**Product**
A seven-seat electric shuttle cart that follows a guide wire buried in the path. An attendant can take over and drive it by hand.

**Who needs it and why**
- A local transport operator runs a fixed route on a closed path all year and has too few drivers.
- Its own fitters maintain the carts with hand tools. Wear parts should be trade items.
- Mid-priced; 100 carts a year.

**Performance**
- Seven riders of 75 kg
- 48 V drive, 3.5 kW rated
- 12 km/h guided, at least 15 km/h by hand
- Full load: starts and parks on a 15% ramp, climbs 3% continuously
- Driverless stop from 12 km/h within 4 m on dry, level road, full load
- 25 km on a charge; recharges within 10 hours from a 100 V, 10 A socket

**Size and access**
- At most 4.5 m long, 1.5 m wide over mirrors, 2.1 m high
- At most 700 kg empty
- Turns within 13 m between walls
- Boarding step at most 320 mm, cart empty

**Environment**
- -15 to 40 °C, sun, rain, salted roads, snow chains
- Up to 50 kg/m² of snow on the roof
- Riders sheltered in winter, with open sides in summer

**Safety**
- Detects people ahead
- Every row can reach an emergency stop, which must work despite one failed contact
- Foot controls spaced to UN R35

**Must fit**
- The path's guide wire and buried RFID tags
- The operator's wheels: 12 x 4 rims with 145/70 R12 tyres, four M12 x 1.5 studs on a 100 mm circle, 60 mm spigot
- Number plates 330 x 165 mm, two M6 screws 210 mm apart

**Design reasoning**

**1. Loads first**
- I plan for 600 kg empty. Seven riders add 525 kg, so the laden cart weighs 1,125 kg.
- With the empty mass split evenly, the rear axle carries about 630 kg and the front 495 kg.
- Structural cases are three times static load over bumps and 0.5 g sideways. Half the rear load gives 3.1 kN.
- Rolling resistance at 2% is 221 N. A 15% ramp adds 1,655 N.

**2. Seven people inside 1.5 m**
- Two rows would need four abreast. Even at 325 mm each that is 1,300 mm of cushion and a body of about 1,520 mm, too wide.
- Benches along the sides, 440 mm deep, leave about 320 mm for the legs of both sides in a 1,200 mm cabin.
- I choose three forward-facing rows, 2 + 2 + 3, at 830 mm pitch. All cushions are 976 mm wide, which makes the last row tight.
- The wheelbase is 2,950 mm. The floor stays low between the axles, and the frame steps up under the last row to clear the rear axle.

**3. One motor, not two in the wheels**
- Hub motors would put windings beside salt and chains, and each would need about 240 Nm on the ramp.
- One motor on a bought differential axle is easier to replace. Gears of 59/18 x 61/16 give 12.5:1.
- The ramp needs 1,876 N x 0.254 m = 477 Nm; the drive gives 620 Nm peak. A 3% climb needs 140 Nm against 170 Nm rated.
- The motor's 60 Nm spring-applied brake holds 750 Nm at the wheels. The ramp asks 420 Nm.
- Four 360 mm links and a lateral rod locate the axle. Peak torque and thrust put 620 / 0.14 / 2 + 620 / 0.254 / 4 = 2.8 kN into each lower link.
- Axle beams end 405 mm from the middle, leaving about 45 mm sideways between their end plugs and the chains.

**4. Steering for computer and attendant**
- Separate steer-by-wire would need its own fallback. A powered column keeps the handwheel coupled to a bought rack.
- Double wishbones carry the front wheels. Rack travel of ±68 mm turns them about 40° inside and 35° outside.
- Turning a braked wheel takes about 0.7 x 2.4 kN x 95 mm = 160 Nm. At full lock the rack acts on levers of about 85 and 105 mm, so it needs 3.4 kN.
- The column's 30 Nm on a 7.2 mm pinion radius gives 4.2 kN rated, and 45 Nm gives 6.2 kN peak.

**5. Stopping without a driver**
- An actuator pushes the ordinary brake pedal through a fork, so a foot can always add force.
- 1,100 N on a 19 mm master cylinder makes 3.9 MPa. Each 40 mm front caliper then gives about 307 Nm at 90 mm radius, with pad friction of 0.35, and each 27 mm rear one 140 Nm.
- Equal calipers would let the rear wheels lock first when the cart is empty, and it may then spin. At 0.8 g, with its mass an estimated 550 mm up, the rear axle carries 35% of the load. It takes 31% of the braking, where equal calipers would ask 50%. This holds up to a height of 690 mm, which weighing must confirm. With two riders in the front row alone, the rear axle carries only about 30%, so above 0.7 g its wheels would still lock first. Unless weighing disproves that, the rear calipers have to shrink to 25 mm, which gives them 28% of the braking.
- Four wheels decelerate the laden cart at 3.1 m/s². The 16 mm stroke takes 0.29 s, so it stops in about 2.7 m.

**6. Energy and stop chains**
- Drag and 200 W of electronics use about 99 Wh/km at 75% drive efficiency. A 51.2 V, 100 Ah battery with 80% usable gives about 41 km.
- At 15 A it recharges in 6.7 hours.
- Charging below freezing would harm it, so it has a 300 W heating film that the charger feeds. Warming its 45 kg from -15 to 5 °C takes about 250 Wh, and holding it there 0.63 m² x 8 W/m²K x 20 K = 100 W. That makes 1 hour to warm it, and 7.5 hours at the 13.3 A that the film leaves.
- The battery sits under the middle row, close to the inverter. A 250 A fuse stands beside it.
- Three stop buttons, one on the dashboard and two on seat backs, have two contacts each. Either chain cuts traction and steering torque and drops the holding brake. The service-brake actuator stays live.

**7. Frame, roof and sides**
- A pressed body needs tools that 100 carts cannot repay. I weld S355 box tube.
- The main rails are 50 x 100 x 3.2 mm. About 9.4 kN over 2,950 mm gives 75 MPa in each, or 225 MPa over bumps. That is below the 355 MPa yield, but fatigue at the welds and at the undertray's rivet holes still has to be worked out.
- Hinged doors would need pillars between the rows. Clear curtains with zips roll up instead.
- Each roof rail therefore spans 2,290 mm. Snow puts 544 N on it: 156 Nm, or 44 MPa in 40 x 40 x 2 mm tube.
- The ABS roof grows more than the steel. Its 14 mm holes leave 4 mm round each M6 screw.
- The joint between windscreen frame and roof is 15 mm wide in plan. A rubber lip, bonded to the roof's front edge, laps 36 mm down over the frame and round its corners.

**8. Guidance and sight**
- Three coils hang low across the front, and a tag antenna lies under the floor.
- A lidar and camera stand before the cowl. Two sonars and a radar cover the area close ahead.
- The lidar and its base are pinned to their stand, so a replaced lidar returns to its angle. The stand itself is only screwed on; removing it means calibrating again.

**9. Wiper**
- A 640 mm blade pressed with 10 N, at wet friction of 0.5 on a 580 mm arm, needs 2.9 Nm. The motor gives 6 Nm.

**How it is made**
- Frame: sawn tube and laser-cut S235 brackets, welded and powder coated.
- Wishbones: bent S355 tube, notched to turned sleeves.
- Stub axles: turned 42CrMo4, preheated before welding. Hubs: turned C45. Brake discs: turned cast iron.
- Floors, seat boxes and fascia: laser-cut and bent 5052 aluminium.
- Large panels: vacuum-formed ABS, 3 mm, without undercuts along the pull, then routed.
- Lamp pods, buckets and sonar tray: injection moulded, with draft. Their five tools weigh on 100 carts a year.
- Seat boards: routed plywood. Sills and curtain tracks: sawn aluminium extrusion.
- Bought: axle, motor, brake calipers and cylinder, rack, column, dampers, bearings, battery, power electronics, lamps and sensors.

**Assembly and service**
1. Weld and coat the frame; plug the tubes.
2. Fit the power box, rack, front corners and complete rear axle.
3. Install electrics, firewall, floors, pedals and column.
4. Add dashboard, seats and curtains.
5. Fit the bonded front and rear ends, then windscreen, roof, lidar and wheels.

- Power and signal leads pass the bulkhead through grommets. Motor leads have slack for axle travel.
- Each front brake hose is tied near the kingpin axis, so steering moves it little.
- A dashboard hatch opens onto fuses and brake fluid.
- The bumper pad comes off with seven screws, two of them the number plate's, and takes low knocks. The lidar's base reaches as far forward, so a wall hits it as soon: the pad has to come further forward, or the stand go back.

**Check against the brief**

| Target | Verdict |
|---|---|
| Seven seats | Seven places are there, but the last row has only 325 mm each. Three riders of 75 kg must try it, and the operator has yet to say whether that width will do; if not, the row must be widened |
| 48 V, 3.5 kW | Met by the bought motor's rating |
| 12 and 15 km/h | Met: the drive reaches 19 km/h |
| Ramp and climb | Met by torque; drag in snow to be tested |
| Stop within 4 m | To be tested; 2.7 m calculated, before sensing delay |
| 25 km | To be tested; 41 km calculated on level road |
| Recharge | To be tested; 6.7 h at 15 A, and about 8.5 h at -15 °C. The film shares the charger's 58 V x 15 A = 870 W, which with losses nearly fills the 1,000 W socket |
| Length, width, height | Met: about 4.03, 1.34 and 1.84 m |
| 700 kg | To be tested by weighing; estimate 600 kg |
| Turn within 13 m | Met: about 11 m |
| Step | Met: 255 mm half laden, about 275 mm empty |
| Snow load | To be tested; roof rails at 44 MPa |
| Shelter and temperature | To be tested; a rubber lip covers the 15 mm joint between windscreen frame and roof |
| Salt, sun, snow chains | To be tested: the frame's coating in salt, the ABS in sunlight, and the chains' room at full lock and travel |
| Detection | To be tested |
| Emergency stop | Missed: the holding brake drops at once and can lock the rear wheels, even at full load. The rest to be tested; each row has a button in front of it, with two contacts |
| UN R35 | To be tested; pads are 63 mm apart sideways, the accelerator's face 32 mm further forward |
| Wire, tags, wheels, plates | Wheels met: four M12 x 1.5 studs on 100 mm, 60 mm spigot. Plates met: 330 x 165 mm, M6 screws 210 mm apart. Guidance to be tested |
| Hand tools, trade wear parts | Missed for the brake discs, which are made to our drawing: a trade disc must be chosen, with hubs and calipers placed to suit. Suspension bushes and wheel bearings need a press, so I supply arms, links, dampers and hubs as spares with these pressed in |
| Mid price | Not costed; bought units, frame and all moulds, also those for the formed panels, have to be priced |

**Trade-offs I accept or must settle**
- The holding brake can lock the rear wheels, and the cart may then spin. With the service brake it asks (750 + 2 x 140) Nm / 0.254 m = 4.1 kN of their tyres. Even at full load these carry only about 4.7 kN in such a stop, so they would need a friction of 0.87. An emergency stop must drop it only after the service brake has had time to stop the cart, about 1.4 s from 12 km/h. The inverter feeds it through the contactor that the stop opens, so a delayed feed of its own has to be worked out.
- Bonded body ends save fasteners, but a broken wing means removing the whole front end.
- The lidar pins have 0.04 mm of room a side in the stand and 0.02 mm in the lidar, less than the likely scatter in their spacing. One pin of each pair must become a diamond pin, or the parts may not go together.
- The brake pedal's 0.40 mm end play is also less than the likely scatter. If the pedal binds, the brakes may fail or drag, so I have each hub faced after welding to suit its spindle.
- The grease caps have only 0.024 mm of interference. Retention needs a test.

The model below doesn't yet have the trade disc, the 25 mm rear calipers (unless weighing spares them), the holding brake's delayed feed, the diamond pins or a pad that stands ahead of the lidar. They hold up its release.

design.py (build123d, millimetres) builds the pieces and their assembly, and ends with product, the parts list, where each made piece names the folder of its shop programs. Part 1 of 6:

FILE: design.py
"""Seven-seat guide-wire shuttle. x: to the car's left, y: rearward from the front axle, z: up from the road."""
from collections import defaultdict
from contextlib import contextmanager
from functools import cache
from itertools import combinations
from math import acos, asin, atan2, ceil, copysign, cos, degrees, hypot, radians, sin, sqrt, tan

from build123d import *


X, Y, Z = Vector(1, 0, 0), Vector(0, 1, 0), Vector(0, 0, 1)
SIDES = (1, -1)  # left, right
FLIP, ALONG_BOLT = Rot(180, 0, 0), Rot(-90, 0, 0)

# ---- Stance
WHEELBASE, FRONT_TRACK, REAR_TRACK = 2950, 1040, 1060
TYRE_R, TYRE_W, BEAD_R = 251, 145, 152  # 145/70 R12
CHAIN_T, CHAIN_R, CROSS_CHAINS = 3, 190, 14
AXLE_Z = TYRE_R + CHAIN_T

# ---- Holes
WOOD_PILOT, PILOT, SCREW_HOLE, HEAD_HOLE = 3.4, 3.8, 5.5, 11  # for 4.8 tapping screws; the third also clears M5
M6_HOLE, M8_HOLE, M12_HOLE, BUTTON_HOLE = 6.6, 9, 12.5, 22.5
RIVET_HOLE, RIVET_THREAD = 7, (5, 11)  # for an M5 rivet nut, and the depths between which its thread lies
PITCH = {3: 0.5, 5: 0.8, 6: 1, 8: 1.25, 12: 1.75, 16: 2, 22: 1}

# ---- Skin: formed panels lie in layers, and are bonded where they lap
WALL = 3
BOND = 0.2  # under the windscreen the bond is a bead of polyurethane
LAYER = WALL + BOND
FLANK_X = 600
LINING_X = FLANK_X - LAYER - WALL  # inside of the grey fenders
PROW_R, CREASE, FACET = 1500, 9.5, 8
# Plan outlines, as (z, y of the apex, corners (x, y, radius) of the left half)
FRONT_ROWS = (
    (150, -577, (562, -470, 105), (FLANK_X, -250, 200), (FLANK_X, 700, 20)),
    (556, -590, (566, -478, 105), (FLANK_X, -250, 200), (FLANK_X, 700, 20)),
    (580, -584, (556, -470, 105), (594, -245, 200), (594, 700, 20)),
    (665, -582, (548, -466, 105), (592, -215, 200), (592, 700, 20)),
    (705, -556, (516, -434, 105), (588, -170, 120), (588, 700, 20)),
    (785, -548, (498, -416, 100), (568, -100, 120), (568, 700, 20)),
    (960, -405, (481, -340, 44), (487, -16, 230), (487, 700, 20)))
REAR_ROWS = (
    (150, 3390, (FLANK_X, 3362, 45), (FLANK_X, 2200, 20)),
    (560, 3405, (FLANK_X, 3375, 60), (FLANK_X, 2200, 20)),
    (780, 3402, (594, 3372, 80), (594, 2200, 20)),
    (970, 3392, (580, 3362, 100), (580, 2200, 20)),
    (1570, 3355, (498, 3330, 60), (498, 2200, 20)),
    (1700, 3350, (498, 3325, 60), (498, 2200, 20)))
FLARE_X, FLARE_W, FRONT_ARCH_R, REAR_ARCH_R = 614, 26, 322, 310
# Trim lines on the left half, as (x, y, z, radius); None: wherever the skin is
FENDER_LINE = ((322, None, 547, 0), (528, None, 540, 35), (528, None, 320, 40), (468, None, 256, 0), (None, -300, 250, 0), (None, 300, 262, 0), (None, 505, 262, 8), (None, 488, 345, 0), (None, 185, 800, 30), (None, -105, 800, 30), (None, -255, 620, 20), (370, None, 620, 0))
WING_LINE = ((238, None, 703, 3), (300, None, 612, 30), (350, None, 586, 20), (425, None, 586, 20), (455, None, 600, 20), (None, -244, 600, 25), (None, -93, 778, 35), (None, 168, 778, 55), (None, 464, 330, 5), (None, 524, 335, 10), (None, 262, 850, 80), (None, 185, 894, 40), (None, -100, 874, 0), (471, None, 863, 0), (474, None, 814, 0), (None, -232, 822, 10), (None, -333, 703, 10))
COWL_LINE = ((0, None, 756, 3000), (396, None, 767, 40), (470, None, 814, 0), (467, None, 863, 0), (0, None, 860, 3000))
NOSE_LINE = ((378, None, 548, 5), (378, None, 640, 5), (300, None, 703, 5))
LENS_LINE = ((255, None, 692, 5), (None, -322, 692, 8), (None, -212, 832, 8), (465, None, 832, 20), (390, None, 780, 20), (192, None, 770, 5))
REAR_FENDER_LINE = ((None, 2340, 262, 8), (None, 2700, 262, 0), (None, 3200, 240, 0), (440, None, 260, 8), (440, None, 770, 8), (None, 3300, 770, 0), (None, 2790, 695, 120), (None, 2520, 450, 200), (None, 2340, 375, 8))
QUARTER_LINE = ((None, 2336, 350, 8), (None, 2534, 428, 200), (None, 2800, 672, 120), (None, 3300, 750, 0), (430, None, 750, 8), (430, None, 957, 8), (None, 3200, 957, 160), (None, 2960, 1250, 600), (None, 2830, 1560, 0), (None, 2830, 1624, 5), (None, 2690, 1624, 5), (None, 2690, 1130, 900), (None, 2600, 860, 600), (None, 2565, 595, 60), (None, 2410, 545, 80), (None, 2330, 405, 30))
TAIL_LINE = ((465, None, 774, 0), (465, None, 957, 0))
REAR_BUMPER_LINE = ((475, None, 262, 0), (475, None, 800, 0))
FENDER_PULL, LENS_PULL, QUARTER_PULL = -25, -50, 25  # degrees from x, about z
SLOT = ((-168, 585, 8), (168, 585, 8), (124, 652, 16), (-124, 652, 16))
CHIN, CHIN_X, CHIN_DEPTH, CHIN_FLANKS = ((530, -557), (590, -563)), 160, 2.5, (6, 13)  # the sunk field under the slot: (z, y of the apex) of two plans
SONAR_X, SONAR_Y, SONAR_Z, TRAY_SCREW_Z = 80, -522, 616, 597
POD_X, POD_Y, POD_Z, POD_D, SPOT_X, SPOT_D, SPOT_STEM, BOSS_HOLE = 384, -528, 634, 140, 394, 78, 24, 25
HEADLAMP = Vector(442, -338, 764)
INDICATOR = Vector(486, -285, 775)
BUCKET_X, BUCKET_Y, BUCKET_Z, DRAFT = 394, -222, (700, 828), 2
AIM_CIRCLE, AIM_RING = 50, (60, 70, 8)  # three screws aim the headlamp against a rubber ring: bore, diameter, thickness
LAMP_BRACKET, LAMP_BRACKET_SCREWS = (452, 514, 92), (18, 42)  # its sides and its drop; it comes off the cowl rail with the whole bucket
APRON_Z, APRON_SCREW_Z = (252, 562), 480
PAD_Y, PAD_BACK_Y, PAD_R, PAD_RECESS = -603, -463, 14, 1.5
PAD_SCREWS, PAD_SCREW_Y, PAD_TOP_SCREW_Y, BUMPER_ANGLE_Y, BRACKET_T = (120, 350), -520, -560, -495, 2.5
RADAR_X, RADAR_PLATE_T, HOOTER = -250, 8, Vector(240, BUMPER_ANGLE_Y - BRACKET_T, 315)  # the radar looks through the pad, beside the number plate
PLATE_SIZE, PLATE_T, PLATE_PITCH, PLATE_RISE = (330, 165), 1, 210, 57  # Japanese medium number plate
FRONT_PLATE = Vector(0, PAD_Y + PAD_RECESS, 372)
REAR_PLATE = Vector(0, 3405, 423)
TAIL_LAMP_X, TAIL_LAMP_Z = 350, 870
PLATE_LAMP_Z = 585
MARKER_Y, MARKER_Z, MIRROR_Y, MIRROR_Z = 54, 728, 150, 835
REFLECTOR_AT = (2500, 320)
PEG_D, PEG_AT, DOWEL, DOWEL_X = 5.3, 14.5, (4, 12), 32  # pegs and dowels set the angle of mirrors, camera and lidar
FENDER_SCREWS, REAR_FENDER_SCREWS, TAB_Z, TAB_T = (440, 475), (2365, 2435), 290, 5

# ---- Canopy: one crowned section runs up the windscreen and along the roof
RAKE = 43
SCREEN = Plane((0, -445, 862), X, (0, -sin(radians(RAKE)), cos(radians(RAKE))))
CROWN_R, CROWN_X, CANOPY_X, CANOPY_R, CANOPY_DRAFT, CANOPY_DEPTH = 6000, 430, 498, 30, 6, 190
LAND = CROWN_R - sqrt(CROWN_R**2 - CROWN_X**2)  # the flat beside the crown lies this far under its top
ROOF_Z, BROW_R, FALL_Y, FALL_R, ROOF_END_Y = 1716, 350, 2500, 6500, 3372
SCREEN_L = (ROOF_Z - BROW_R * (1 - cos(radians(RAKE))) - SCREEN.origin.Z) / sin(radians(RAKE))
SCREEN_DEPTH, GLASS_T, GLASS_LAP = 64, 5, 22
OPENING = ((-392, 178, 30), (392, 178, 30), (406, 1045, 30), (-406, 1045, 30))
STUD_X, SCREEN_STUDS, ROOF_STUDS, WASHER_T = 455, (220, 1000), (800, 1600, 2400), 1.6
SCREEN_HOLE, ROOF_HOLE, SEAL_D, STRIP = 10, 14, 25, (16, 8)  # the roof slides 4 each way between its washers, and lies on foam strips
ROOF_EDGE_LINE = ((436, 386, 1615, 0), (436, 490, 1680, 200), (436, 620, 1700, 500), (436, 2600, 1699, 3000), (436, 3000, 1681, 3000), (436, ROOF_END_Y, 1640, 8), (502, ROOF_END_Y, 1590, 25), (508, 2850, 1585, 100), (511, 2690, 1570, 20), (504, 2560, 1622, 200), (503, 1400, 1634, 3000), (503, 700, 1630, 500), (503, 425, 1580, 0))
AERIAL_Y, GNSS_Y = 1500, 2150
DRIP_Y, DRIP_Z, BROW_SEAL = (700, FALL_Y), 1641, (-36, 20, 40)  # the seal's lip, foot and back edge, from the top of the windscreen's frame
WIPER_V, WIPER_PITCH, WIPER_ARM, WIPER_PARK, BLADE_L = 105, 56, 580, 40, 640
BLADE_X = -WIPER_ARM * sin(radians(WIPER_PARK))
WIPER_TILT = degrees(asin(BLADE_X**2 / (2 * CROWN_R) / (WIPER_ARM * (1 - cos(radians(WIPER_PARK))))))  # so that the blade follows the crown

# ---- Frame: box tubes as (width, height, wall)
RAIL, BEAM, LIGHT = (50, 100, 3.2), (40, 40, 2), (25, 25, 2.5)
DEEP_BEAM, BACK_TUBE = (40, 80, 2), (25, 40, 2.5)
FRAME_Z, RAIL_X, FRONT_RAIL_X, HORN_X, PILLAR_X = 250, 330, 135, 140, 465
SIDE_RAIL_X, SIDE_RAIL_Y = LINING_X - BEAM[0] / 2, (330, 2610)
FRONT_RAIL_Y, BULKHEAD_Y, TAIL_Y = -160, 345, 3300
HORN_Z, TOWER_Z, COWL_Z, REAR_RAIL_Z, DECK_Z = 380, 792, 862, 480, 610
COWL_RAIL_Y, COWL_BEAMS, DASH_SCREW_X = (-325, 200), (-190, 180), 150
BUMPER_BEAM = Vector(0, FRONT_PLATE.Y + WALL, 395)
FASCIA_Y, FASCIA_Z, NOSE_POST_TOP = -461, 730, 765
DECK_BEAMS, DECK_X, WELL_X, AXLE_BEAM_X = (2880, 3035, 3280), 560, 425, 405
SCREEN_POST, ROOF_POST, POST_D, POST_THREAD = 45, 65, 16, 16
PILLAR_DEPTH = LAND + WALL + SCREEN_POST + BEAM[1] / 2
ROOF_RAIL_Z = ROOF_Z - LAND - LAYER - WALL - ROOF_POST - BEAM[1] / 2
BOWS, BOW_SCREWS = (560, 1200, 2000, 2770, DECK_BEAMS[-1]), (50, 380)
BATTEN_X, BATTEN_Y, BATTEN_BEND = 160, 620, 7
UNDERTRAY_Y, UNDERTRAY_SCREWS = (800, 2440), (840, 1360, 1880, 2400)
FLOOR_T, FLOOR_X, FLOOR_SCREWS, MAT_T = 3, 581, (-900, -460, 0, 460, 900), 2

# ---- Cabin
ROWS, RIDERS = (680, 1510, 2340), (2, 2, 3)  # front edge of each cushion, and its seats
RISER, SEAT_Z, SEAT_BEAM_X, RUNNER_X, RUNNER_SCREWS = (120, 480), 555, 525, 400, (50, 240)
KICK_Y = ROWS[-1] + RISER[0]  # where the frame steps up over the rear axle
STATIONS = sorted([row + RISER[0] - BEAM[0] / 2 for row in ROWS] + [row + RISER[1] + BEAM[0] / 2 for row in ROWS[:2]])
CUSHION, BACKREST, BOARD_T, VINYL_T = (976, 440, 118), (926, 230, 78), 12, 1
BACK_LEAN, BACK_POST_L, BACKREST_AT, BACK_SCREWS = 10, 555, 395, (330, 460)
RAIL_TUBE, HIP_X, HIP_H, HIP_R = (22, 1.6), 511, 290, 66
BOX_X, BOX_T, BOX_SCREW_Z = 450, 1.5, 400
GUARD_X, GUARD_W = 520, 132
SILL_SCREWS, SILL_W, SILL_OVERHANG, SILL_MITRE = range(-1000, 1001, 250), 48, 8, 30
DASH_LINE, DASH_X, ROUTE_BOARD_Y = ((-235, 882), (290, 882), (440, 742), (352, 646)), 440, -168
DASH_BRACKET_X, DASH_BRACKET_W = 340, 30
HATCH_X, HATCH_Y, HATCH_LAP, SWITCH_AT = 290, (40, 152), 12, 425  # over the fuses and the brake fluid; the stalks on the column
KEYWAY = (3.2, 13)  # IEC 60947-5-1: its width, and its reach from the middle of a 22 mm switch
FIREWALL_T, FIREWALL_SCREWS = 1.5, (80, 300, 520)
TRACK_T, TRACK_Y, TRACK_SCREWS, TRACK_SCREW_Z, KEDER_D, KEDER_Z = 10, (470, 2830), (600, 1320, 2040, 2760), 1617, 6, 1597
HEM_X, HEM_Z, ZIPS, BORDER_T, FILM_T, FILM_LAP, CURTAIN_STUDS = 591, 262, (1150, 1930), 1, 0.5, 10, (850, 1540, 2130)
HEM_HOLE = TAB_Z - HEM_Z + 0.35
ZIP_SIZE, STRAPS, STRAP_SIZE = (26, 1250), (560, 900, 1300, 1700, 2080, 2480), (25, 60)
LIDAR, STAND_X, STAND_Y, STAND_Z, STAND_LEG, LIDAR_LEAD_X = Vector(0, -544, 906), 62, (-574, -556), 858, 60, -82
STAND_T = 4
SENSOR_BAR_Y, SENSOR_BAR_L, COIL_PITCH, HANGER_X = -285, 356, 145, 40

# ---- Suspension
PIVOT_H, PIVOT_W, LUG_T, BUSH_D, SLEEVE_D, SLEEVE_L = 30, 41, 3, 25, 32, 36
CLEVIS_T, CLEVIS_GAP = 5, PIVOT_W + 0.4  # an arm's two clevises are welded on one jig bar; the bolt draws the cheeks onto the bush
BUSH_SEAT = BUSH_D - 0.07  # reamed after welding
KINGPIN_X, CASTER, BALL_RISE, STUD_H = 440, 5, 80, 24
KNUCKLE_T, KNUCKLE_W, KNUCKLE_TIP, WEB_X, STEER_ARM = 10, 52, -27, 38, (28, -110)
ROD_END_Z, ARM_EDGE_X, ARM_HEEL, ARM_NOTCH = 22, -12, 56, (25, 4)  # the steering arm; its notch: width, depth
ARM_TUBE, ARM_SPREAD, ARM_REACH, ARM_BEND, ARM_PLATE_T, DAMPER_SEAT = (25, 2.5), 70, 215, 50, 8, 180
WEB_START, WEB_THROAT = 28, 125  # the wishbone's plate runs along both legs, and makes a triangle of them
PIVOT_X = FRONT_RAIL_X + RAIL[0] / 2 + PIVOT_H
WISHBONE_L = KINGPIN_X - PIVOT_X
DAMPER_L, FRONT_STROKE, REAR_STROKE, ARM_SWING, RETAINER_T = 335, 36, 50, 11, 8
BUSH_RANGE = {"tilt": [-6, 6], "lean": [-6, 6], "turn": [-8, 8]}
SPRING_D, SPRING_L, SPRING_SEAT = 88, 190, 65  # the car is drawn at its half-laden height
FRONT_COIL, REAR_COIL = (12, 8, 230), (11, 8, 244)  # wire, active coils, free length: 60 and 41 N/mm
BUFFER_D, BUFFER_L = 44, 40  # the bump stop is squeezed to half its length at the stroke's end
LINK_RISE, LINK_L = 70, WHEELBASE - KICK_Y - RAIL[1] - PIVOT_H
LATERAL_Y, LATERAL_L, GUSSET_L, GUSSET_Z, REAR_DAMPER_X = 3110, 540, 130, 22, RAIL_X + CLEVIS_GAP + CLEVIS_T

# ---- Wheels and brakes, measured outward from the tyre's middle
RIM_OFFSET, RIM_SEAT, STUD_CIRCLE, SPIGOT_D = 35, 47, 100, 60  # four M12 x 1.5 studs on PCD 100
STUD_PITCH, STUD_L, STUD_HOLE, CONE_D = 1.5, 42, 13, 22  # the nuts sit in 60 degree cones
HUB_FACE, FLANGE_T, FLANGE_D, HUB_BACK, COLLAR_FACE = 30, 10, 122, -40, -32
BEARING, CONE_W, CUP_W = (25, 52, 16.25), 15, 13  # taper rollers 30205, back to back
HUB_SEAL, HUB_WASHER = (35, 52, 7), (16.5, 32, 5)  # shaft seal DIN 3760, and the washer on the outer cone
DISC_D, DISC_AT, CALIPER_BOLTS, CALIPER_PISTON, CALIPER_R = 220, (-14, -6), (88, 22), 40, 127
REAR_PISTON = 27  # smaller, so that the rear wheels of an empty car don't lock first
WEB_FACE = KINGPIN_X + WEB_X - FRONT_TRACK / 2

# ---- Drives
FIRST_STAGE, FINAL_STAGE = (18, 59, 2), (16, 61, 2.5)  # teeth, teeth, module: 12.5 to 1 in all
CASE_X, MOTOR_D, MOTOR_L, MOTOR_CIRCLE, BRAKE_CIRCLE, BRAKE_L = (40, 160), 170, 230, 192, 145, 68
RACK_Y, RACK_TRAVEL, LOCK, RACK_D, RACK_BOLT = -112, 68, 540, 22, (52, -36)
PINION_R, PINION_X, PINION_L, YOKE_L = RACK_TRAVEL / radians(LOCK), 25, 60, 48
CROSS_AT, COLUMN_RAKE, COLUMN_L, WORM_RATIO, WORM_AT, COLUMN_FOOT = Vector(240, 175, 612), 47, 520, 16, (-47, 75), 56
COLUMN_LUG = 225  # the column's upper mounting, behind the dashboard's face
PEDAL_PLATE_Y, PEDAL_PLATE_T, PEDAL_X, PEDAL_Z, PEDAL_LEVER, BRAKE_STROKE, PUSH_BOLTS = 260, 8, 150, 560, 44, 16, 30
PEDAL_BUSH, PEDAL_PIN_D, PEDAL_PIN_AT, PUSH_HOLE, SWITCH_RISE = (18, 20, 17, 26), 8, 8.5, 26, 80  # the bush: bore, seat, length, flange
THROTTLE_X, THROTTLE_Z, THROTTLE_BOLTS, THROTTLE_REACH = 20, 535, 32, 180

# ---- Cased units, as (length, width, height), and their places on their trays
TRAY_Z, TRAY_T, POWER_PLATE_T, POWER_PLATE_Z, POWER_SCREWS, FOOT_T, FOOT_OUT = 243, 3, 8, 310, (238, 270), 3, 12
UNITS = {
    "Computer": ((190, 160, 80), (-178, -98)), "Charger": ((190, 130, 75), (178, -104)),
    "Converter": ((150, 85, 50), (178, 22)), "Backup battery": ((151, 65, 98), (178, 128)),
    "Servo driver": ((64, 130, 42), (0, -100)), "Battery": ((520, 270, 220), (0, 0)),
    "Inverter": ((230, 165, 75), (-120, 0)), "Contactor": ((56, 70, 70), (110, -40)), "Precharge": ((60, 50, 40), (203, 30)), "Main fuse": ((80, 36, 60), (174, 157)),
    "Tag antenna": ((240, 200, 32), (0, 0)), "Radar": ((110, 30, 56), (0, 0)), "Fuse box": ((150, 80, 45), (110, 0)), "Router": ((150, 80, 45), (-110, 0)),
    "Reservoir": ((50, 60, 55), (-255, 0))}
TERMINALS = {
    "Battery": ((200, 60), (150, 60)), "Backup battery": ((-55, -15), (-55, 15)), "Contactor": ((-16, 0), (16, 0)), "Main fuse": ((-26, 0), (26, 0)),
    "Precharge": ((-16, 0), (16, 0)), "Inverter": ((-40, -55), (0, -55), (40, -55), (90, -40), (90, 40))}
LANES, LANE_Z, CABLE_HOLE, BOX_OUTLET = (185, 215, 245, 85, 275), 185, 16, (370, 490)  # where cables pass the bulkhead and the seat boxes
BOARD_SIZE, BOARD_HOLES, BOARD_X, BOARD_LIFT, PCB_T, PCB_HOLE = (90, 110), (39, 49), 48, 8, 1.6, 3.2
BOARD_LAMP, BASE_LIFT, BASE_SCREWS, LID_SCREWS, LID_T = (-28, -12), 7, (80, 61), (91, 76), 4
BOARD_BOX, BOARD_BOX_AT, EARTH_AT, MAINS_AT, GRIP_Y, GRIP_T = (200, 170, 56), (-178, 92), (286, -29), (290, 40), 167, 4
BOARD_LEADS = {-110: 5, -130: 5, -146: 3.5, -154: 3.5, -162: 3.5, -200: 5, -216: 4, -230: 4, -248: 6}  # x: diameter
FRONT_GLANDS, SIDE_GLANDS, SIDE_GLAND_Z = (-44, BOARD_X), (-54, -28), 42
BATTERY_OUTLETS, BATTERY_OUTLET_Y = (90, 55, 20, -10, -230), 162  # plus, minus, charger, converter, stop button
POWER_BOX, POWER_BOX_SCREWS = (518, 174, 106), (-65, 60)
POWER_INLETS = {"plus": (126, 78), "minus": (-30, 83), "CAN": (-130, 35), "accelerator": (-90, 35), "coils": (95, 35)}  # x, and height over the plate
POWER_OUTLETS = ((-160, 83), (-120, 83), (-80, 83), (-195, 55), (-222, 55))  # three phases, encoder, holding brake


# ======== Sketches and stock forms
def blends(corners):
    """Start, middle and end of the arc that rounds each corner (u, v, radius) of a closed outline."""
    points, arcs = [Vector(c[0], c[1]) for c in corners], []
    for k, p in enumerate(points):
        a, b = (points[k - 1] - p).normalized(), (points[(k + 1) % len(points)] - p).normalized()
        r, half = (*corners[k], 0)[2], radians(a.get_angle(b)) / 2
        arcs.append((p + a * (r / tan(half)), p + (a + b).normalized() * (r / sin(half) - r), p + b * (r / tan(half))) if r else (p, p, p))
    return arcs


def ring(arcs):
    edges = []
    for (a, m, b), following in zip(arcs, arcs[1:] + arcs[:1]):
        if (a - b).length > 1e-6:
            edges.append(Edge.make_three_point_arc(a, m, b))
        if (b - following[0]).length > 1e-6:
            edges.append(Edge.make_line(b, following[0]))
    return Wire(edges)


def outline(corners):
    """A sketch on XY through corners (u, v) or (u, v, radius)."""
    corners = list(corners)
    clockwise = sum(a[0] * b[1] - a[1] * b[0] for a, b in zip(corners, corners[1:] + corners[:1])) < 0
    return Face(ring(blends(corners[::-1] if clockwise else corners)))


def oblong(u0, u1, v0, v1, r=0):
    return [(u0, v0, r), (u1, v0, r), (u1, v1, r), (u0, v1, r)]


def both_halves(half):
    return [*half, *((-c[0], *c[1:]) for c in reversed(half) if c[0])]


def facing(point, way, across=None):
    """A place at point with its z along way."""
    way = Vector(way).normalized()
    across = Vector(across) if across is not None else Y if abs(way.X) > 0.8 else X
    return Plane(Vector(point), across - way * across.dot(way), way).location


def spot(place, x=0, y=0, z=0):
    return (place * Pos(x, y, z)).position


def sided(point, side):
    point = Vector(point)
    return Vector(side * point.X, point.Y, point.Z)


def rod(a, b, d):
    a, b = Vector(a), Vector(b)
    return Solid.make_cylinder(d / 2, (b - a).length, Plane(facing(a, b - a)))


def block(x0, x1, y0, y1, z0, z1, r=0):
    return Solid.extrude(Pos(0, 0, z0) * outline(oblong(x0, x1, y0, y1, r)), Z * (z1 - z0))


def bore(place, d, reach=8):
    """A hole through a thin wall at place."""
    return rod(spot(place, z=-reach), spot(place, z=reach), d)


def turned(profile):
    """A piece revolved about z from corners (radius, z)."""
    with BuildPart() as piece:
        revolve(Plane.XZ * outline(profile), Axis.Z)
    return piece.part


def plate(corners, t, holes=(), windows=()):
    """A flat piece on XY with holes (x, y, d) and windows."""
    with BuildPart() as piece:
        with BuildSketch():
            add(outline(corners))
            for window in windows:
                add(outline(window), mode=Mode.SUBTRACT)
            for x, y, d in holes:
                with Locations((x, y)):
                    Circle(d / 2, mode=Mode.SUBTRACT)
        extrude(amount=t)
    return piece.part


def fold(path, t, r):
    """The section of sheet t thick that lies to the left of path, with inside radius r."""
    points = [Vector(p) for p in path]
    lefts = [Z.cross(b - a).normalized() for a, b in zip(points, points[1:])]
    near, far = [], []
    for p, a, b in zip(points, lefts[:1] + lefts, lefts + lefts[-1:]):
        turn, q = a.cross(b).Z, p + (a + b) * (t / (1 + a.dot(b)))
        radii = (0, 0) if abs(turn) < 1e-9 else (r + t, r) if turn > 0 else (r, r + t)
        near.append((p.X, p.Y, radii[0]))
        far.append((q.X, q.Y, radii[1]))
    return outline(near + far[::-1])


def tube(section, length, holes=(), ends=(-Z, Z)):
    """Box tube (w, h, wall) along z from 0, sawn square to the two ways in ends."""
    w, h, wall = section
    with BuildPart() as piece:
        with BuildSketch(Plane.XY.offset(-h - w)):
            RectangleRounded(w, h, 1.5 * wall)
            RectangleRounded(w - 2 * wall, h - 2 * wall, 0.5 * wall, mode=Mode.SUBTRACT)
        extrude(amount=length + 2 * (h + w))
        split(bisect_by=Plane((0, 0, 0), z_dir=ends[0]), keep=Keep.BOTTOM)
        split(bisect_by=Plane((0, 0, length), z_dir=ends[1]), keep=Keep.BOTTOM)
        if holes:
            add(list(holes), mode=Mode.SUBTRACT)
    return piece.part


def strut(section, a, b, ends=(-Z, Z), holes=()):
    """The tube that stands at facing(a, b - a), with its ends sawn to faces of the car."""
    frame = Plane(facing((0, 0, 0), b - a))
    return tube(section, (b - a).length, holes, [frame.to_local_coords(way) for way in ends])


def bent(points, d, wall, radius):
    """Round tube bent through points on XY."""
    with BuildPart() as piece:
        with BuildLine() as path:
            FilletPolyline(*points, radius=radius)
        with BuildSketch(Plane(facing(points[0], Vector(points[1]) - Vector(points[0]), Z))):
            Circle(d / 2)
            Circle(d / 2 - wall, mode=Mode.SUBTRACT)
        sweep(path=path.wire())
    return piece.part


def other_hand(part):
    with BuildPart() as piece:
        add(part.mirror(Plane.YZ))
    return piece.part


def opposite(place):
    """Where the other_hand() of a piece, or a piece that is symmetric about its own YZ, stands on the car's right."""
    frame = Plane(place)
    return facing(sided(frame.origin, -1), sided(frame.z_dir, -1), -sided(frame.x_dir, -1))


def pair(*places):
    return [*places, *map(opposite, places)]


# ======== The skin. Each body is given at a depth under its outer face
def hull(rows, depth):
    """A loft through plan outlines, with a softened crease at each."""
    levels = [[[p + Z * z for p in arc] for arc in blends(both_halves([(0, apex, PROW_R), *corners]))] for z, apex, *corners in rows]
    for k in range(len(rows) - 2, 0, -1):
        below, here, above = (level[1][1] for level in levels[k - 1:k + 2])
        facets = ceil((here - below).get_angle(above - here) / FACET)
        if facets > 1:
            levels[k:k + 1] = [[[p + (a - p) * (CREASE * (1 - n / facets) ** 2 / (p.Z - a.Z)) + (b - p) * (CREASE * (n / facets) ** 2 / (b.Z - p.Z)) for a, p, b in zip(*arcs)]
                                for arcs in zip(*levels[k - 1:k + 2])] for n in range(facets + 1)]
    hand, wires = 1 if rows[0][1] < 0 else -1, []
    for k, level in enumerate(levels):
        arcs = []
        for i, arc in enumerate(level):
            tangents = (arc[0] - level[i - 1][2], arc[2] - arc[0], level[(i + 1) % len(level)][0] - arc[2])
            moved = []
            for j, (p, way) in enumerate(zip(arc, tangents)):
                below = way.cross(p - levels[k - 1][i][j]).normalized() * hand if k else -Z
                above = way.cross(levels[k + 1][i][j] - p).normalized() * hand if k + 1 < len(levels) else Z
                moved.append(p - (below + above) * (depth / (1 + below.dot(above))))
            arcs.append(moved)
        wires.append(ring(arcs))
    return Solid(Shell([Face(face.outer_wire()) if face.is_planar else face for face in Solid.make_loft(wires, ruled=True).faces()]))


@cache
def front_body(depth):
    return hull(FRONT_ROWS, depth)


@cache
def rear_body(depth):
    return hull(REAR_ROWS, depth)


def flared(skin, y, arch_r, toe, height, depth):
    """The skin with the raised band round a left wheel arch."""
    slope = radians(27)
    top_r = arch_r + FLARE_W - depth * tan(slope / 2)
    with BuildPart() as body:
        add(skin)
        with Locations(Pos(FLARE_X, y, AXLE_Z) * Rot(0, 0, -toe) * facing(X * -depth, X, -Z)):
            add(turned([(0, 0), (top_r, 0, 28 - depth), (top_r + height / tan(slope), -height), (0, -height)]))
    return body.part


@cache
def fender_body(depth):
    return flared(front_body(depth), 6, FRONT_ARCH_R, 3, 44, depth)


@cache
def rear_fender_body(depth):
    return flared(rear_body(depth), WHEELBASE, REAR_ARCH_R, 0, 20, depth)


def boss(place, w, h, r, height, flank, depth):
    """A pad with gentle flanks, its top w by h at place."""
    slope = radians(flank)
    with BuildPart() as pad:
        for drop in (0, height):
            grow = drop / tan(slope) - depth * tan(slope / 2)
            with BuildSketch(Plane(place).offset(-depth - drop)):
                RectangleRounded(w + 2 * grow, h + 2 * grow, r + grow)
        loft(ruled=True)
    return pad.part


@cache
def nose_body(depth):
    back, forward = (CHIN_X * tan(radians(angle)) for angle in CHIN_FLANKS)
    with BuildPart() as field:
        for z, apex in CHIN:
            with BuildSketch(Plane.XY.offset(z)):
                add(Pos(0, apex + depth) * outline(both_halves([(0, 0, PROW_R), (CHIN_X, back), (2 * CHIN_X, back - forward)])))
        loft(ruled=True)
        add(front_body(depth + CHIN_DEPTH), mode=Mode.SUBTRACT)
    return front_body(depth) - field.part


@cache
def rear_bumper_body(depth):
    return rear_body(depth).fuse(boss(facing(REAR_PLATE, Y), 350, 180, 20, 42, 9, depth - 2 * LAYER))


@cache
def pad_body(depth):
    """The bumper pad: a faceted core, rounded all over, with a sunk field for the number plate."""
    face = PAD_Y + PAD_R
    with BuildPart() as pad:
        extrude(Plane.XZ.offset(400) * outline(both_halves([(378, 264), (492, 328), (492, 560)])), amount=200, taper=4)
        extrude(outline(both_halves([(300, face), (520, -512), (520, -400)])), amount=600, mode=Mode.INTERSECT)
        extrude(Plane.YZ * outline([(face - 10, 200), (face - 10, 474), (-400, 532), (-400, 200)]), amount=600, both=True, mode=Mode.INTERSECT)
        offset(amount=PAD_R - depth, kind=Kind.ARC)
        add(boss(facing(FRONT_PLATE, Y), 560, 168, 8, 12, 9, -depth), mode=Mode.SUBTRACT)
    return pad.part


def canopy_section(depth):
    lean = tan(radians(CANOPY_DRAFT))
    land, edge = -LAND - depth, CANOPY_X + depth * lean - depth / cos(radians(CANOPY_DRAFT))
    crown_x = sqrt((CROWN_R - depth) ** 2 - (CROWN_R + land) ** 2)
    with BuildSketch() as section:
        add(outline(both_halves([(edge + (CANOPY_DEPTH + land) * lean, -CANOPY_DEPTH), (edge, land, CANOPY_R - depth)])))
        with BuildLine():
            ThreePointArc((crown_x, land), (0, -depth), (-crown_x, land))
            Line((-crown_x, land), (crown_x, land))
        make_face()
    return section.face()


def across_screen(v):
    """The plane of the canopy's section, v up the windscreen."""
    return Plane(SCREEN.origin + SCREEN.y_dir * v, X, -SCREEN.y_dir)


@cache
def screen_body(depth):
    return Solid.extrude(across_screen(-60) * canopy_section(depth), SCREEN.y_dir * (SCREEN_L + 120))


@cache
def roof_body(depth):
    section, brow = canopy_section(depth), SCREEN.from_local_coords((0, SCREEN_L, -BROW_R))
    with BuildPart() as roof:
        extrude(across_screen(SCREEN_L) * section, amount=150, dir=-SCREEN.y_dir)
        revolve(across_screen(SCREEN_L) * section, Axis(brow, -X), RAKE)
        extrude(Plane((0, brow.Y, ROOF_Z), X, -Y) * section, amount=FALL_Y - brow.Y, dir=Y)
        revolve(Plane((0, FALL_Y, ROOF_Z), X, -Y) * section, Axis((0, FALL_Y, ROOF_Z - FALL_R), -X), 9)
    return roof.part


def on_skin(skin, x, y, z):
    """The place on the skin's left half at two given coordinates, with z pointing out."""
    middle = skin.bounding_box(optimal=False).center().Y
    way = X if x is None else Y if middle > WHEELBASE / 2 else -Y
    point, normal = max(skin.find_intersection_points(Axis((x or 0, middle if y is None else y, z), way)), key=lambda hit: hit[0].dot(way))
    return facing(point, normal if normal.dot(way) > 0 else -normal)


def pulled(angle, origin):
    """The frame of a panel that leaves its tool level, at that angle from x."""
    way = Vector(cos(radians(angle)), sin(radians(angle)), 0)
    return Plane(origin, Z.cross(way), way)


FENDER, LENS, NOSE = (pulled(angle, (x, -400, 600)) for angle, x in ((FENDER_PULL, 500), (LENS_PULL, 500), (-90, 0)))
QUARTER, TAIL = pulled(QUARTER_PULL, (500, WHEELBASE, 600)), pulled(90, (0, 3300, 600))
PAD = pulled(-90, (0, PAD_BACK_Y, 400))
ROOF = Plane((0, 1900, 1600), Y, Z)
ROOF_EDGE = Plane((470, 1900, 1650), Y, X + Z)


def trim(frame, line, skin=None):
    """A trim line as it is seen along the frame's pull."""
    points = [frame.to_local_coords(on_skin(skin, *c[:3]).position if None in c else Vector(c[:3])) for c in line]
    return outline((p.X, p.Y, c[3]) for p, c in zip(points, line))


def arch(frame, y, r):
    centre = frame.to_local_coords(Vector(FLARE_X, y, AXLE_Z))
    return Pos(centre.X, centre.Y) * Face(Wire(Edge.make_ellipse(r, r * frame.z_dir.X, Plane((0, 0, 0), -Y, Z))))


# Each formed panel: its frame, its body, the depth of its outer face, and its trimmed outline
PANELS = {
    "fender": (FENDER, fender_body, LAYER, lambda: trim(FENDER, FENDER_LINE, front_body(LAYER)) - arch(FENDER, 0, FRONT_ARCH_R)),
    "wing": (FENDER, front_body, 0, lambda: trim(FENDER, WING_LINE, front_body(0))),
    "cowl": (NOSE, front_body, 0, lambda: trim(NOSE, both_halves(COWL_LINE), front_body(0))),
    "nose": (NOSE, nose_body, 2 * LAYER, lambda: trim(NOSE, both_halves(NOSE_LINE), front_body(0)) - trim(NOSE, [(x, 0, z, r) for x, z, r in SLOT])),
    "lens": (LENS, front_body, LAYER, lambda: trim(LENS, LENS_LINE, front_body(LAYER))),
    "rear fender": (QUARTER, rear_fender_body, LAYER, lambda: trim(QUARTER, REAR_FENDER_LINE, rear_body(LAYER)) - arch(QUARTER, WHEELBASE, REAR_ARCH_R)),
    "quarter": (QUARTER, rear_body, 0, lambda: trim(QUARTER, QUARTER_LINE, rear_body(0))),
    "tail": (TAIL, rear_body, LAYER, lambda: trim(TAIL, both_halves(TAIL_LINE), rear_body(0))),
    "rear bumper": (TAIL, rear_bumper_body, 2 * LAYER, lambda: trim(TAIL, both_halves(REAR_BUMPER_LINE), rear_body(0))),
    "pad": (PAD, pad_body, 0, lambda: outline(oblong(-600, 600, -200, 200))),
    "screen": (SCREEN, screen_body, 0, lambda: outline(both_halves([(0, 2, 3000), (425, 48, 100), (520, 82), (520, SCREEN_L)])) - outline(OPENING)),
    "roof": (ROOF, roof_body, LAYER, lambda: trim(ROOF, both_halves([(469, 385, 0, 0), (469, ROOF_END_Y, 0, 0)]))),
    "roof edge": (ROOF_EDGE, roof_body, 0, lambda: trim(ROOF_EDGE, ROOF_EDGE_LINE)),
}


def panel(name, holes=(), reach=400):
    """A formed panel in its own frame, pulled along z; it reaches no further than that behind the frame."""
    frame, body, depth, trimmed = PANELS[name]
    local = frame.location.inverse()
    with BuildPart() as piece:
        extrude(Pos(0, 0, -reach) * trimmed(), amount=reach + 400, dir=Z)
        add(local * body(depth), mode=Mode.INTERSECT)
        add(local * body(depth + WALL), mode=Mode.SUBTRACT)
        for place, d in holes:
            add(bore(local * place, d), mode=Mode.SUBTRACT)
    return piece.part


def fender_screws(ys):
    return [facing((FLANK_X - LAYER, y, TAB_Z), X) for y in ys]


MARKER_SEAT = on_skin(front_body(LAYER), None, MARKER_Y, MARKER_Z)
MIRROR_SEAT = on_skin(front_body(0), None, MIRROR_Y, MIRROR_Z)
MIRROR_PEG = MIRROR_SEAT * Pos(0, PEG_AT)
TAIL_LAMP_SEAT = on_skin(rear_body(LAYER), TAIL_LAMP_X, None, TAIL_LAMP_Z)
PLATE_LAMP_SEAT = on_skin(rear_body(2 * LAYER), 0, None, PLATE_LAMP_Z)
TRACK_X = PILLAR_X + BEAM[0] / 2
QUARTER_SCREW = facing((TRACK_X + TRACK_T + WALL, TRACK_SCREWS[-1], TRACK_SCREW_Z), X)
SCREEN_SCREWS = [SCREEN.location * Pos(s * STUD_X, v, -LAND) for s in SIDES for v in SCREEN_STUDS]
ROOF_SCREWS = [Pos(s * STUD_X, y, ROOF_Z - LAND) for s in SIDES for y in ROOF_STUDS]
AERIAL_SEATS = [Pos(0, y, ROOF_Z - LAYER) for y in (AERIAL_Y, GNSS_Y)]
PLATE_SEATS = [facing(FRONT_PLATE, -Y), facing(REAR_PLATE, Y, -X)]
PLATE_HOLES = [[seat * Pos(s * PLATE_PITCH / 2, PLATE_RISE) for s in SIDES] for seat in PLATE_SEATS]
WIPER = SCREEN.location * Pos(0, WIPER_V) * Rot(WIPER_TILT, 0, 0)
WIPER_PIVOTS = [WIPER * Pos(s * WIPER_PITCH / 2, 0) for s in SIDES]


@cache
def make_left_fender():  # the grey front is formed in three and bonded
    return panel("fender", [(MARKER_SEAT, M12_HOLE), *((at, SCREW_HOLE) for at in fender_screws(FENDER_SCREWS))])


def make_right_fender():
    return other_hand(make_left_fender())


@cache
def make_left_wing():
    return panel("wing", [(MIRROR_SEAT, M12_HOLE), (MIRROR_PEG, SCREW_HOLE), (on_skin(front_body(0), SPOT_X, None, POD_Z), BOSS_HOLE)])


def make_right_wing():
    return other_hand(make_left_wing())


def make_cowl():
    return panel("cowl")


def make_nose():
    return panel("nose")


@cache
def make_left_lens():
    return panel("lens")


def make_right_lens():
    return other_hand(make_left_lens())


@cache
def pad_screws():
    """Four under the pad, and one on its top."""
    rays = [Axis((s * x, PAD_SCREW_Y, FRONT_PLATE.Z), -Z) for s in SIDES for x in PAD_SCREWS] + [Axis((0, PAD_TOP_SCREW_Y, FRONT_PLATE.Z), Z)]
    hits = [max(pad_body(0).find_intersection_points(ray), key=lambda hit: hit[0].dot(ray.direction)) for ray in rays]
    return [facing(point, normal * copysign(1, normal.dot(ray.direction))) for (point, normal), ray in zip(hits, rays)]


def make_bumper_pad():
    return panel("pad", [(at, M6_HOLE) for at in PLATE_HOLES[0]] + [(at, M8_HOLE) for at in pad_screws()], reach=0)


@cache
def make_left_rear_fender():
    return panel("rear fender", [(at, SCREW_HOLE) for at in fender_screws(REAR_FENDER_SCREWS)], reach=230)


def make_right_rear_fender():
    return other_hand(make_left_rear_fender())


@cache
def make_left_quarter():
    return panel("quarter", [(QUARTER_SCREW, SCREW_HOLE)], reach=230)


def make_right_quarter():
    return other_hand(make_left_quarter())


def make_tail_panel():
    return panel("tail", [(at, M12_HOLE) for at in pair(TAIL_LAMP_SEAT)])


def make_rear_bumper():
    return panel("rear bumper", [(PLATE_LAMP_SEAT, M12_HOLE), *((at, M6_HOLE) for at in PLATE_HOLES[1])])


def make_screen_frame():
    return panel("screen", [*((at, SCREEN_HOLE) for at in SCREEN_SCREWS), *((at, 22) for at in WIPER_PIVOTS)], reach=SCREEN_DEPTH)


def make_roof():
    return panel("roof", [*((at, ROOF_HOLE) for at in ROOF_SCREWS), *((at, M12_HOLE) for at in AERIAL_SEATS)], reach=20)


@cache
def make_left_roof_edge():
    return panel("roof edge", [(at, ROOF_HOLE) for at in ROOF_SCREWS[:len(ROOF_STUDS)]], reach=60)


def make_right_roof_edge():
    return other_hand(make_left_roof_edge())


def make_windscreen():
    with BuildPart() as glass:
        with BuildSketch(Plane.XY.offset(-40)):
            add(outline(OPENING))
            offset(amount=GLASS_LAP)
        extrude(amount=60)
        for r, mode in ((CROWN_R + BOND + GLASS_T, Mode.INTERSECT), (CROWN_R + BOND, Mode.SUBTRACT)):
            add(rod((0, 0, -CROWN_R), (0, SCREEN_L, -CROWN_R), 2 * r), mode=mode)
    return glass.part


def make_brow_seal():
    """A lip on the roof's front edge that laps down over the windscreen's frame; its foot is cut away over the roof edges."""
    low, foot, high = [SCREEN_L + v for v in BROW_SEAL]
    local = SCREEN.location.inverse()
    with BuildPart() as under:
        add(local * roof_body(-BOND))
        add(block(-CROWN_X - 4, CROWN_X + 4, foot, high + 10, -SCREEN_DEPTH, 20), mode=Mode.SUBTRACT)
    with BuildPart() as seal:
        add(block(-520, 520, low, high, 4 - SCREEN_DEPTH, 10))
        add(local * roof_body(-BOND - MAT_T), mode=Mode.INTERSECT)
        add(under.part, mode=Mode.SUBTRACT)
        add(local * roof_body(LAYER - BOND), mode=Mode.SUBTRACT)
    return seal.part


DRIP_RAIL = facing((CANOPY_X + (ROOF_Z - LAND - DRIP_Z) * tan(radians(CANOPY_DRAFT)), sum(DRIP_Y) / 2, DRIP_Z), X.rotate(Axis.Y, -CANOPY_DRAFT))


def make_drip_rail():
    with BuildPart() as rail:
        extrude(Plane.YZ * fold([(5, 9), (-6, 7), (-6, 0), (6, 0)], 1.5, 1.5), amount=(DRIP_Y[1] - DRIP_Y[0]) / 2, both=True)
    return rail.part


def make_number_plate():
    w, h = PLATE_SIZE
    return plate(oblong(-w / 2, w / 2, -h / 2, h / 2, 10), PLATE_T, [(s * PLATE_PITCH / 2, PLATE_RISE, M6_HOLE) for s in SIDES])


HALF_RAIL, HALF_BEAM, HALF_LIGHT = RAIL[0] / 2, BEAM[0] / 2, LIGHT[0] / 2
RAIL_Z, BEAM_Z, FLOOR_Y, FLOOR_Z = FRAME_Z - RAIL[1] / 2, FRAME_Z - HALF_BEAM, BULKHEAD_Y + HALF_RAIL, FRAME_Z + FLOOR_T
INSIDE_RAIL, INSIDE_PILLAR, SILL_Y = RAIL_X - HALF_RAIL, PILLAR_X - HALF_BEAM, sum(SIDE_RAIL_Y) / 2
BAY, RISER_L, LEG_TOP = STATIONS[0] - HALF_BEAM - FLOOR_Y, RISER[1] - RISER[0], SEAT_Z - LIGHT[1]
POST_Z, BOX_Z = (FRAME_Z - RAIL[1], REAR_RAIL_Z - RAIL[1] / 2), FLOOR_Z + MAT_T + 1
KNUCKLE = Pos(KINGPIN_X, 0, AXLE_Z) * Rot(-CASTER, 0, 0)
LOWER_BALL, UPPER_BALL = spot(KNUCKLE, z=-BALL_RISE), spot(KNUCKLE, z=BALL_RISE)


def under_screen(depth, z, x=PILLAR_X):
    """The point at height z that lies so deep under the windscreen's crown."""
    foot = SCREEN.origin - SCREEN.z_dir * depth + X * x
    return foot + SCREEN.y_dir * ((z - foot.Z) / SCREEN.y_dir.Z)


# The slanted tubes of the left side, from foot to head
TOWER_POST = (Vector(HORN_X, UPPER_BALL.Y - ARM_SPREAD, HORN_Z + HALF_BEAM), Vector(HORN_X, UPPER_BALL.Y, TOWER_Z - RAIL[1] / 2))
DOOR_POST = (Vector(PILLAR_X, BULKHEAD_Y, FRAME_Z), Vector(PILLAR_X, COWL_BEAMS[1] - 1, COWL_Z - HALF_BEAM))
FRONT_PILLAR = (under_screen(PILLAR_DEPTH, COWL_Z + HALF_BEAM), under_screen(PILLAR_DEPTH, ROOF_RAIL_Z))
QUARTER_BAR = (Vector(TRACK_X - HALF_LIGHT, COWL_BEAMS[1] + 5, COWL_Z + HALF_BEAM), under_screen(PILLAR_DEPTH + HALF_BEAM, 1470, TRACK_X - HALF_LIGHT))
REAR_PILLAR = (Vector(528, DECK_BEAMS[0], DECK_Z + BEAM[1]), Vector(PILLAR_X, BOWS[-2], ROOF_RAIL_Z - HALF_BEAM))
CORNER_POST = (Vector(510, DECK_BEAMS[-1], DECK_Z), Vector(PILLAR_X, DECK_BEAMS[-1], ROOF_RAIL_Z - HALF_BEAM))
BACK_WAY = Vector(0, sin(radians(BACK_LEAN)), cos(radians(BACK_LEAN)))
FIREWALL = facing((0, BULKHEAD_Y, FRAME_Z), X.cross(DOOR_POST[1] - DOOR_POST[0])) * Pos(0, 0, -HALF_BEAM - FIREWALL_T)


def pilots(section, stations, *ways, d=PILOT):
    """Holes at stations along a tube, in its walls that face those ways."""
    return [bore(facing(way * (section[way.X == 0] / 2) + Z * station, way), d, 4) for way in ways for station in stations]


def make_main_rail():
    return tube(RAIL, KICK_Y - FLOOR_Y, pilots(RAIL, [y - FLOOR_Y for y in UNDERTRAY_SCREWS], Y, d=RIVET_HOLE))


def make_bulkhead_member():
    half = SIDE_RAIL_X - HALF_BEAM
    return tube(RAIL, 2 * half, [Pos(0, LANE_Z - RAIL_Z, half) * hole for hole in pilots(RAIL, [s * x for s in SIDES for x in LANES], X, -X, d=CABLE_HOLE)])


def make_bulkhead_cap():
    return plate(oblong(-HALF_RAIL, HALF_RAIL, 0, RAIL[1] - BEAM[1], 4), LUG_T)


def make_cross_member():
    return tube(BEAM, 2 * INSIDE_RAIL)


def make_outrigger():
    return tube(BEAM, SIDE_RAIL_X - HALF_BEAM - RAIL_X - HALF_RAIL)


def make_stringer():
    return tube(BEAM, BAY, pilots(BEAM, [BAY / 2 + x for x in feet("Tag antenna")], Y))


def make_side_rail():
    half = SILL_Y - SIDE_RAIL_Y[0]
    return tube(BEAM, 2 * half, pilots(BEAM, [half + y for y in SILL_SCREWS], X) + pilots(BEAM, [half + y for y in FLOOR_SCREWS], -Y))


def make_front_rail():
    return tube(RAIL, BULKHEAD_Y - HALF_RAIL - FRONT_RAIL_Y)


def make_arm_post():
    return tube(BEAM, HORN_Z - HALF_BEAM - FRAME_Z)


def make_horn():
    return tube(BEAM, PEDAL_PLATE_Y - BUMPER_BEAM.Y - LUG_T)


def make_nose_post():
    foot = HORN_Z + HALF_BEAM
    return tube(LIGHT, NOSE_POST_TOP - foot, pilots(LIGHT, [z - foot for z in (APRON_SCREW_Z, TRAY_SCREW_Z, FASCIA_Z)], -Y, d=RIVET_HOLE))


def make_nose_bar():
    """Takes the lidar stand's screws, behind the fascia."""
    half = HORN_X - HALF_LIGHT
    return plate(oblong(-half, half, -25, 25), ARM_PLATE_T, [(0, 0, 30), (LIDAR_LEAD_X, 0, 22), *((s * HANGER_X, 0, 6) for s in SIDES)])


def make_tower_post():
    return strut(BEAM, *TOWER_POST)


def make_tower_beam():
    return tube(RAIL, 2 * TRACK_X, pilots(RAIL, [TRACK_X + x for x, _, _ in unit_holes(*TOWER_UNITS)], X, d=RIVET_HOLE))


def make_door_post():
    return strut(BEAM, *DOOR_POST, holes=pilots(BEAM, FIREWALL_SCREWS, Y))


def make_cowl_rail():
    return tube(BEAM, COWL_RAIL_Y[1] - COWL_RAIL_Y[0], pilots(BEAM, [BUCKET_Y + y - COWL_RAIL_Y[0] for y in LAMP_BRACKET_SCREWS], Y))


def make_cowl_beam():
    return tube(BEAM, 2 * INSIDE_PILLAR, pilots(BEAM, [INSIDE_PILLAR + s * DASH_SCREW_X for s in SIDES], Y))


def make_front_pillar():
    return strut(BEAM, *FRONT_PILLAR, ends=(-Z, SCREEN.y_dir + Y))


def make_roof_rail():
    start = FRONT_PILLAR[1]
    holes = [Pos(0, ROOF_RAIL_Z - TRACK_SCREW_Z, -start.Y) * hole for hole in pilots(BEAM, TRACK_SCREWS, X, -X)]
    return strut(BEAM, start, Vector(PILLAR_X, TAIL_Y, ROOF_RAIL_Z), (-SCREEN.y_dir - Y, Y), holes)


def make_quarter_bar():
    return strut(LIGHT, *QUARTER_BAR, ends=(-Z, SCREEN.z_dir))

def make_roof_bow():
    return tube(LIGHT, 2 * INSIDE_PILLAR, [hole for x, way in zip(BOW_SCREWS, (-X, X)) for hole in pilots(LIGHT, (INSIDE_PILLAR - x, INSIDE_PILLAR + x), way, d=RIVET_HOLE)])


BATTEN_DEPTH = CROWN_R - sqrt((CROWN_R - LAYER - WALL) ** 2 - (BATTEN_X - STRIP[0] / 2) ** 2) + STRIP[1] + HALF_LIGHT
BATTEN_R, BOW_TOP = FALL_R - BATTEN_DEPTH, ROOF_RAIL_Z + HALF_LIGHT
BATTEN_POST = ROOF_Z - BATTEN_DEPTH - HALF_LIGHT - BOW_TOP


def along_roof(straight):
    """A bar that runs back under the roof, and bends with its fall."""
    with BuildPart() as bar:
        add(facing(Y * (BATTEN_Y - FALL_Y), Y) * straight)
        revolve(bar.faces().sort_by(Axis.Y)[-1], Axis(Z * -BATTEN_R, -X), BATTEN_BEND)
    return bar.part


def make_roof_batten():
    return along_roof(tube(LIGHT, FALL_Y - BATTEN_Y))


def make_roof_strip():
    w, t = STRIP
    return along_roof(block(-w / 2, w / 2, -HALF_LIGHT - t, -HALF_LIGHT, 0, FALL_Y - BATTEN_Y))


def make_batten_post():
    return tube(LIGHT, BATTEN_POST)


def make_rear_batten_post():
    r, run = BATTEN_R - HALF_LIGHT, BOWS[3] - FALL_Y
    radius = Vector(0, run, sqrt(r**2 - run**2))
    return strut(LIGHT, Vector(), Z * (BATTEN_POST + radius.Z - r), (-Z, radius.normalized()))


def make_kick_post():
    return tube(RAIL, POST_Z[1] - POST_Z[0], pilots(RAIL, [BOX_SCREW_Z - POST_Z[0]], -Y, d=RIVET_HOLE) + pilots(RAIL, [z - POST_Z[0] for z in POWER_SCREWS], Y, d=RIVET_HOLE))


def make_rear_rail():
    return tube(RAIL, TAIL_Y - KICK_Y)


def make_drop_post():
    return tube(BEAM, POST_Z[1] - AXLE_Z + PIVOT_H)


def make_deck_beam():
    return tube(BEAM, 2 * DECK_X)


def make_axle_beam():
    """It ends short of the snow chains, which lean in when the axle tilts."""
    return tube(DEEP_BEAM, 2 * AXLE_BEAM_X)


def make_deck_post():
    return tube(BEAM, DEEP_BEAM[1] - BEAM[1])


def make_rear_pillar():
    return strut(BEAM, *REAR_PILLAR)


def make_corner_post():
    return strut(LIGHT, *CORNER_POST)


def make_seat_leg():
    return tube(LIGHT, LEG_TOP - FRAME_Z, pilots(LIGHT, [BOX_SCREW_Z - FRAME_Z], Y, -Y, d=RIVET_HOLE))


def make_seat_beam():
    return tube(LIGHT, 2 * SEAT_BEAM_X)


def make_back_beam():
    return tube(BACK_TUBE, 2 * SEAT_BEAM_X)


def make_rear_back_beam():
    """It ends short of the rear wheels."""
    return tube(BACK_TUBE, 2 * WELL_X)


def make_seat_runner():
    return tube(LIGHT, RISER_L - 2 * LIGHT[0], pilots(LIGHT, RUNNER_SCREWS, Y, -Y, d=SCREW_HOLE))


def make_back_post():
    holes = pilots(BACK_TUBE, BACK_SCREWS, -Y, d=SCREW_HOLE) + pilots(BACK_TUBE, BACK_SCREWS, Y, d=HEAD_HOLE)
    return strut(BACK_TUBE, Vector(), BACK_WAY * BACK_POST_L, (-Z, BACK_WAY), holes)


def make_grab_rail():
    d, wall = RAIL_TUBE
    return turned(oblong(d / 2 - wall, d / 2, 0, 2 * RUNNER_X - LIGHT[0]))


HIP_PATH = [(0, 0), (0, HIP_H), (RISER_L - LIGHT[0], HIP_H), (RISER_L - LIGHT[0], 0)]


def make_hip_rail():
    return bent(HIP_PATH, *RAIL_TUBE, HIP_R)


def rear_hip_path():
    """Up from the last row's front beam, and square onto the rear pillar."""
    foot, head = (Vector(p.Y - KICK_Y - HALF_LIGHT, p.Z - SEAT_Z) for p in REAR_PILLAR)
    knee, way = Vector(0, HIP_H - 10), (head - foot).cross(Z).normalized()
    end = knee + way * ((foot - knee).dot(way) - HALF_BEAM)
    return [(0, 0), (knee.X, knee.Y), (end.X, end.Y)]


def make_rear_hip_rail():
    return bent(rear_hip_path(), *RAIL_TUBE, HIP_R)


def tapped_end(z, way, d, core, depth):
    """The half profile of a blind tapped hole that starts at z, from its mouth to the drill's point."""
    return [(d / 2, z), (d / 2, z + way * depth), (core / 2, z + way * depth), (core / 2, z + way * (depth + d / 2)), (0, z + way * (depth + d / 2 + 0.3 * core))]
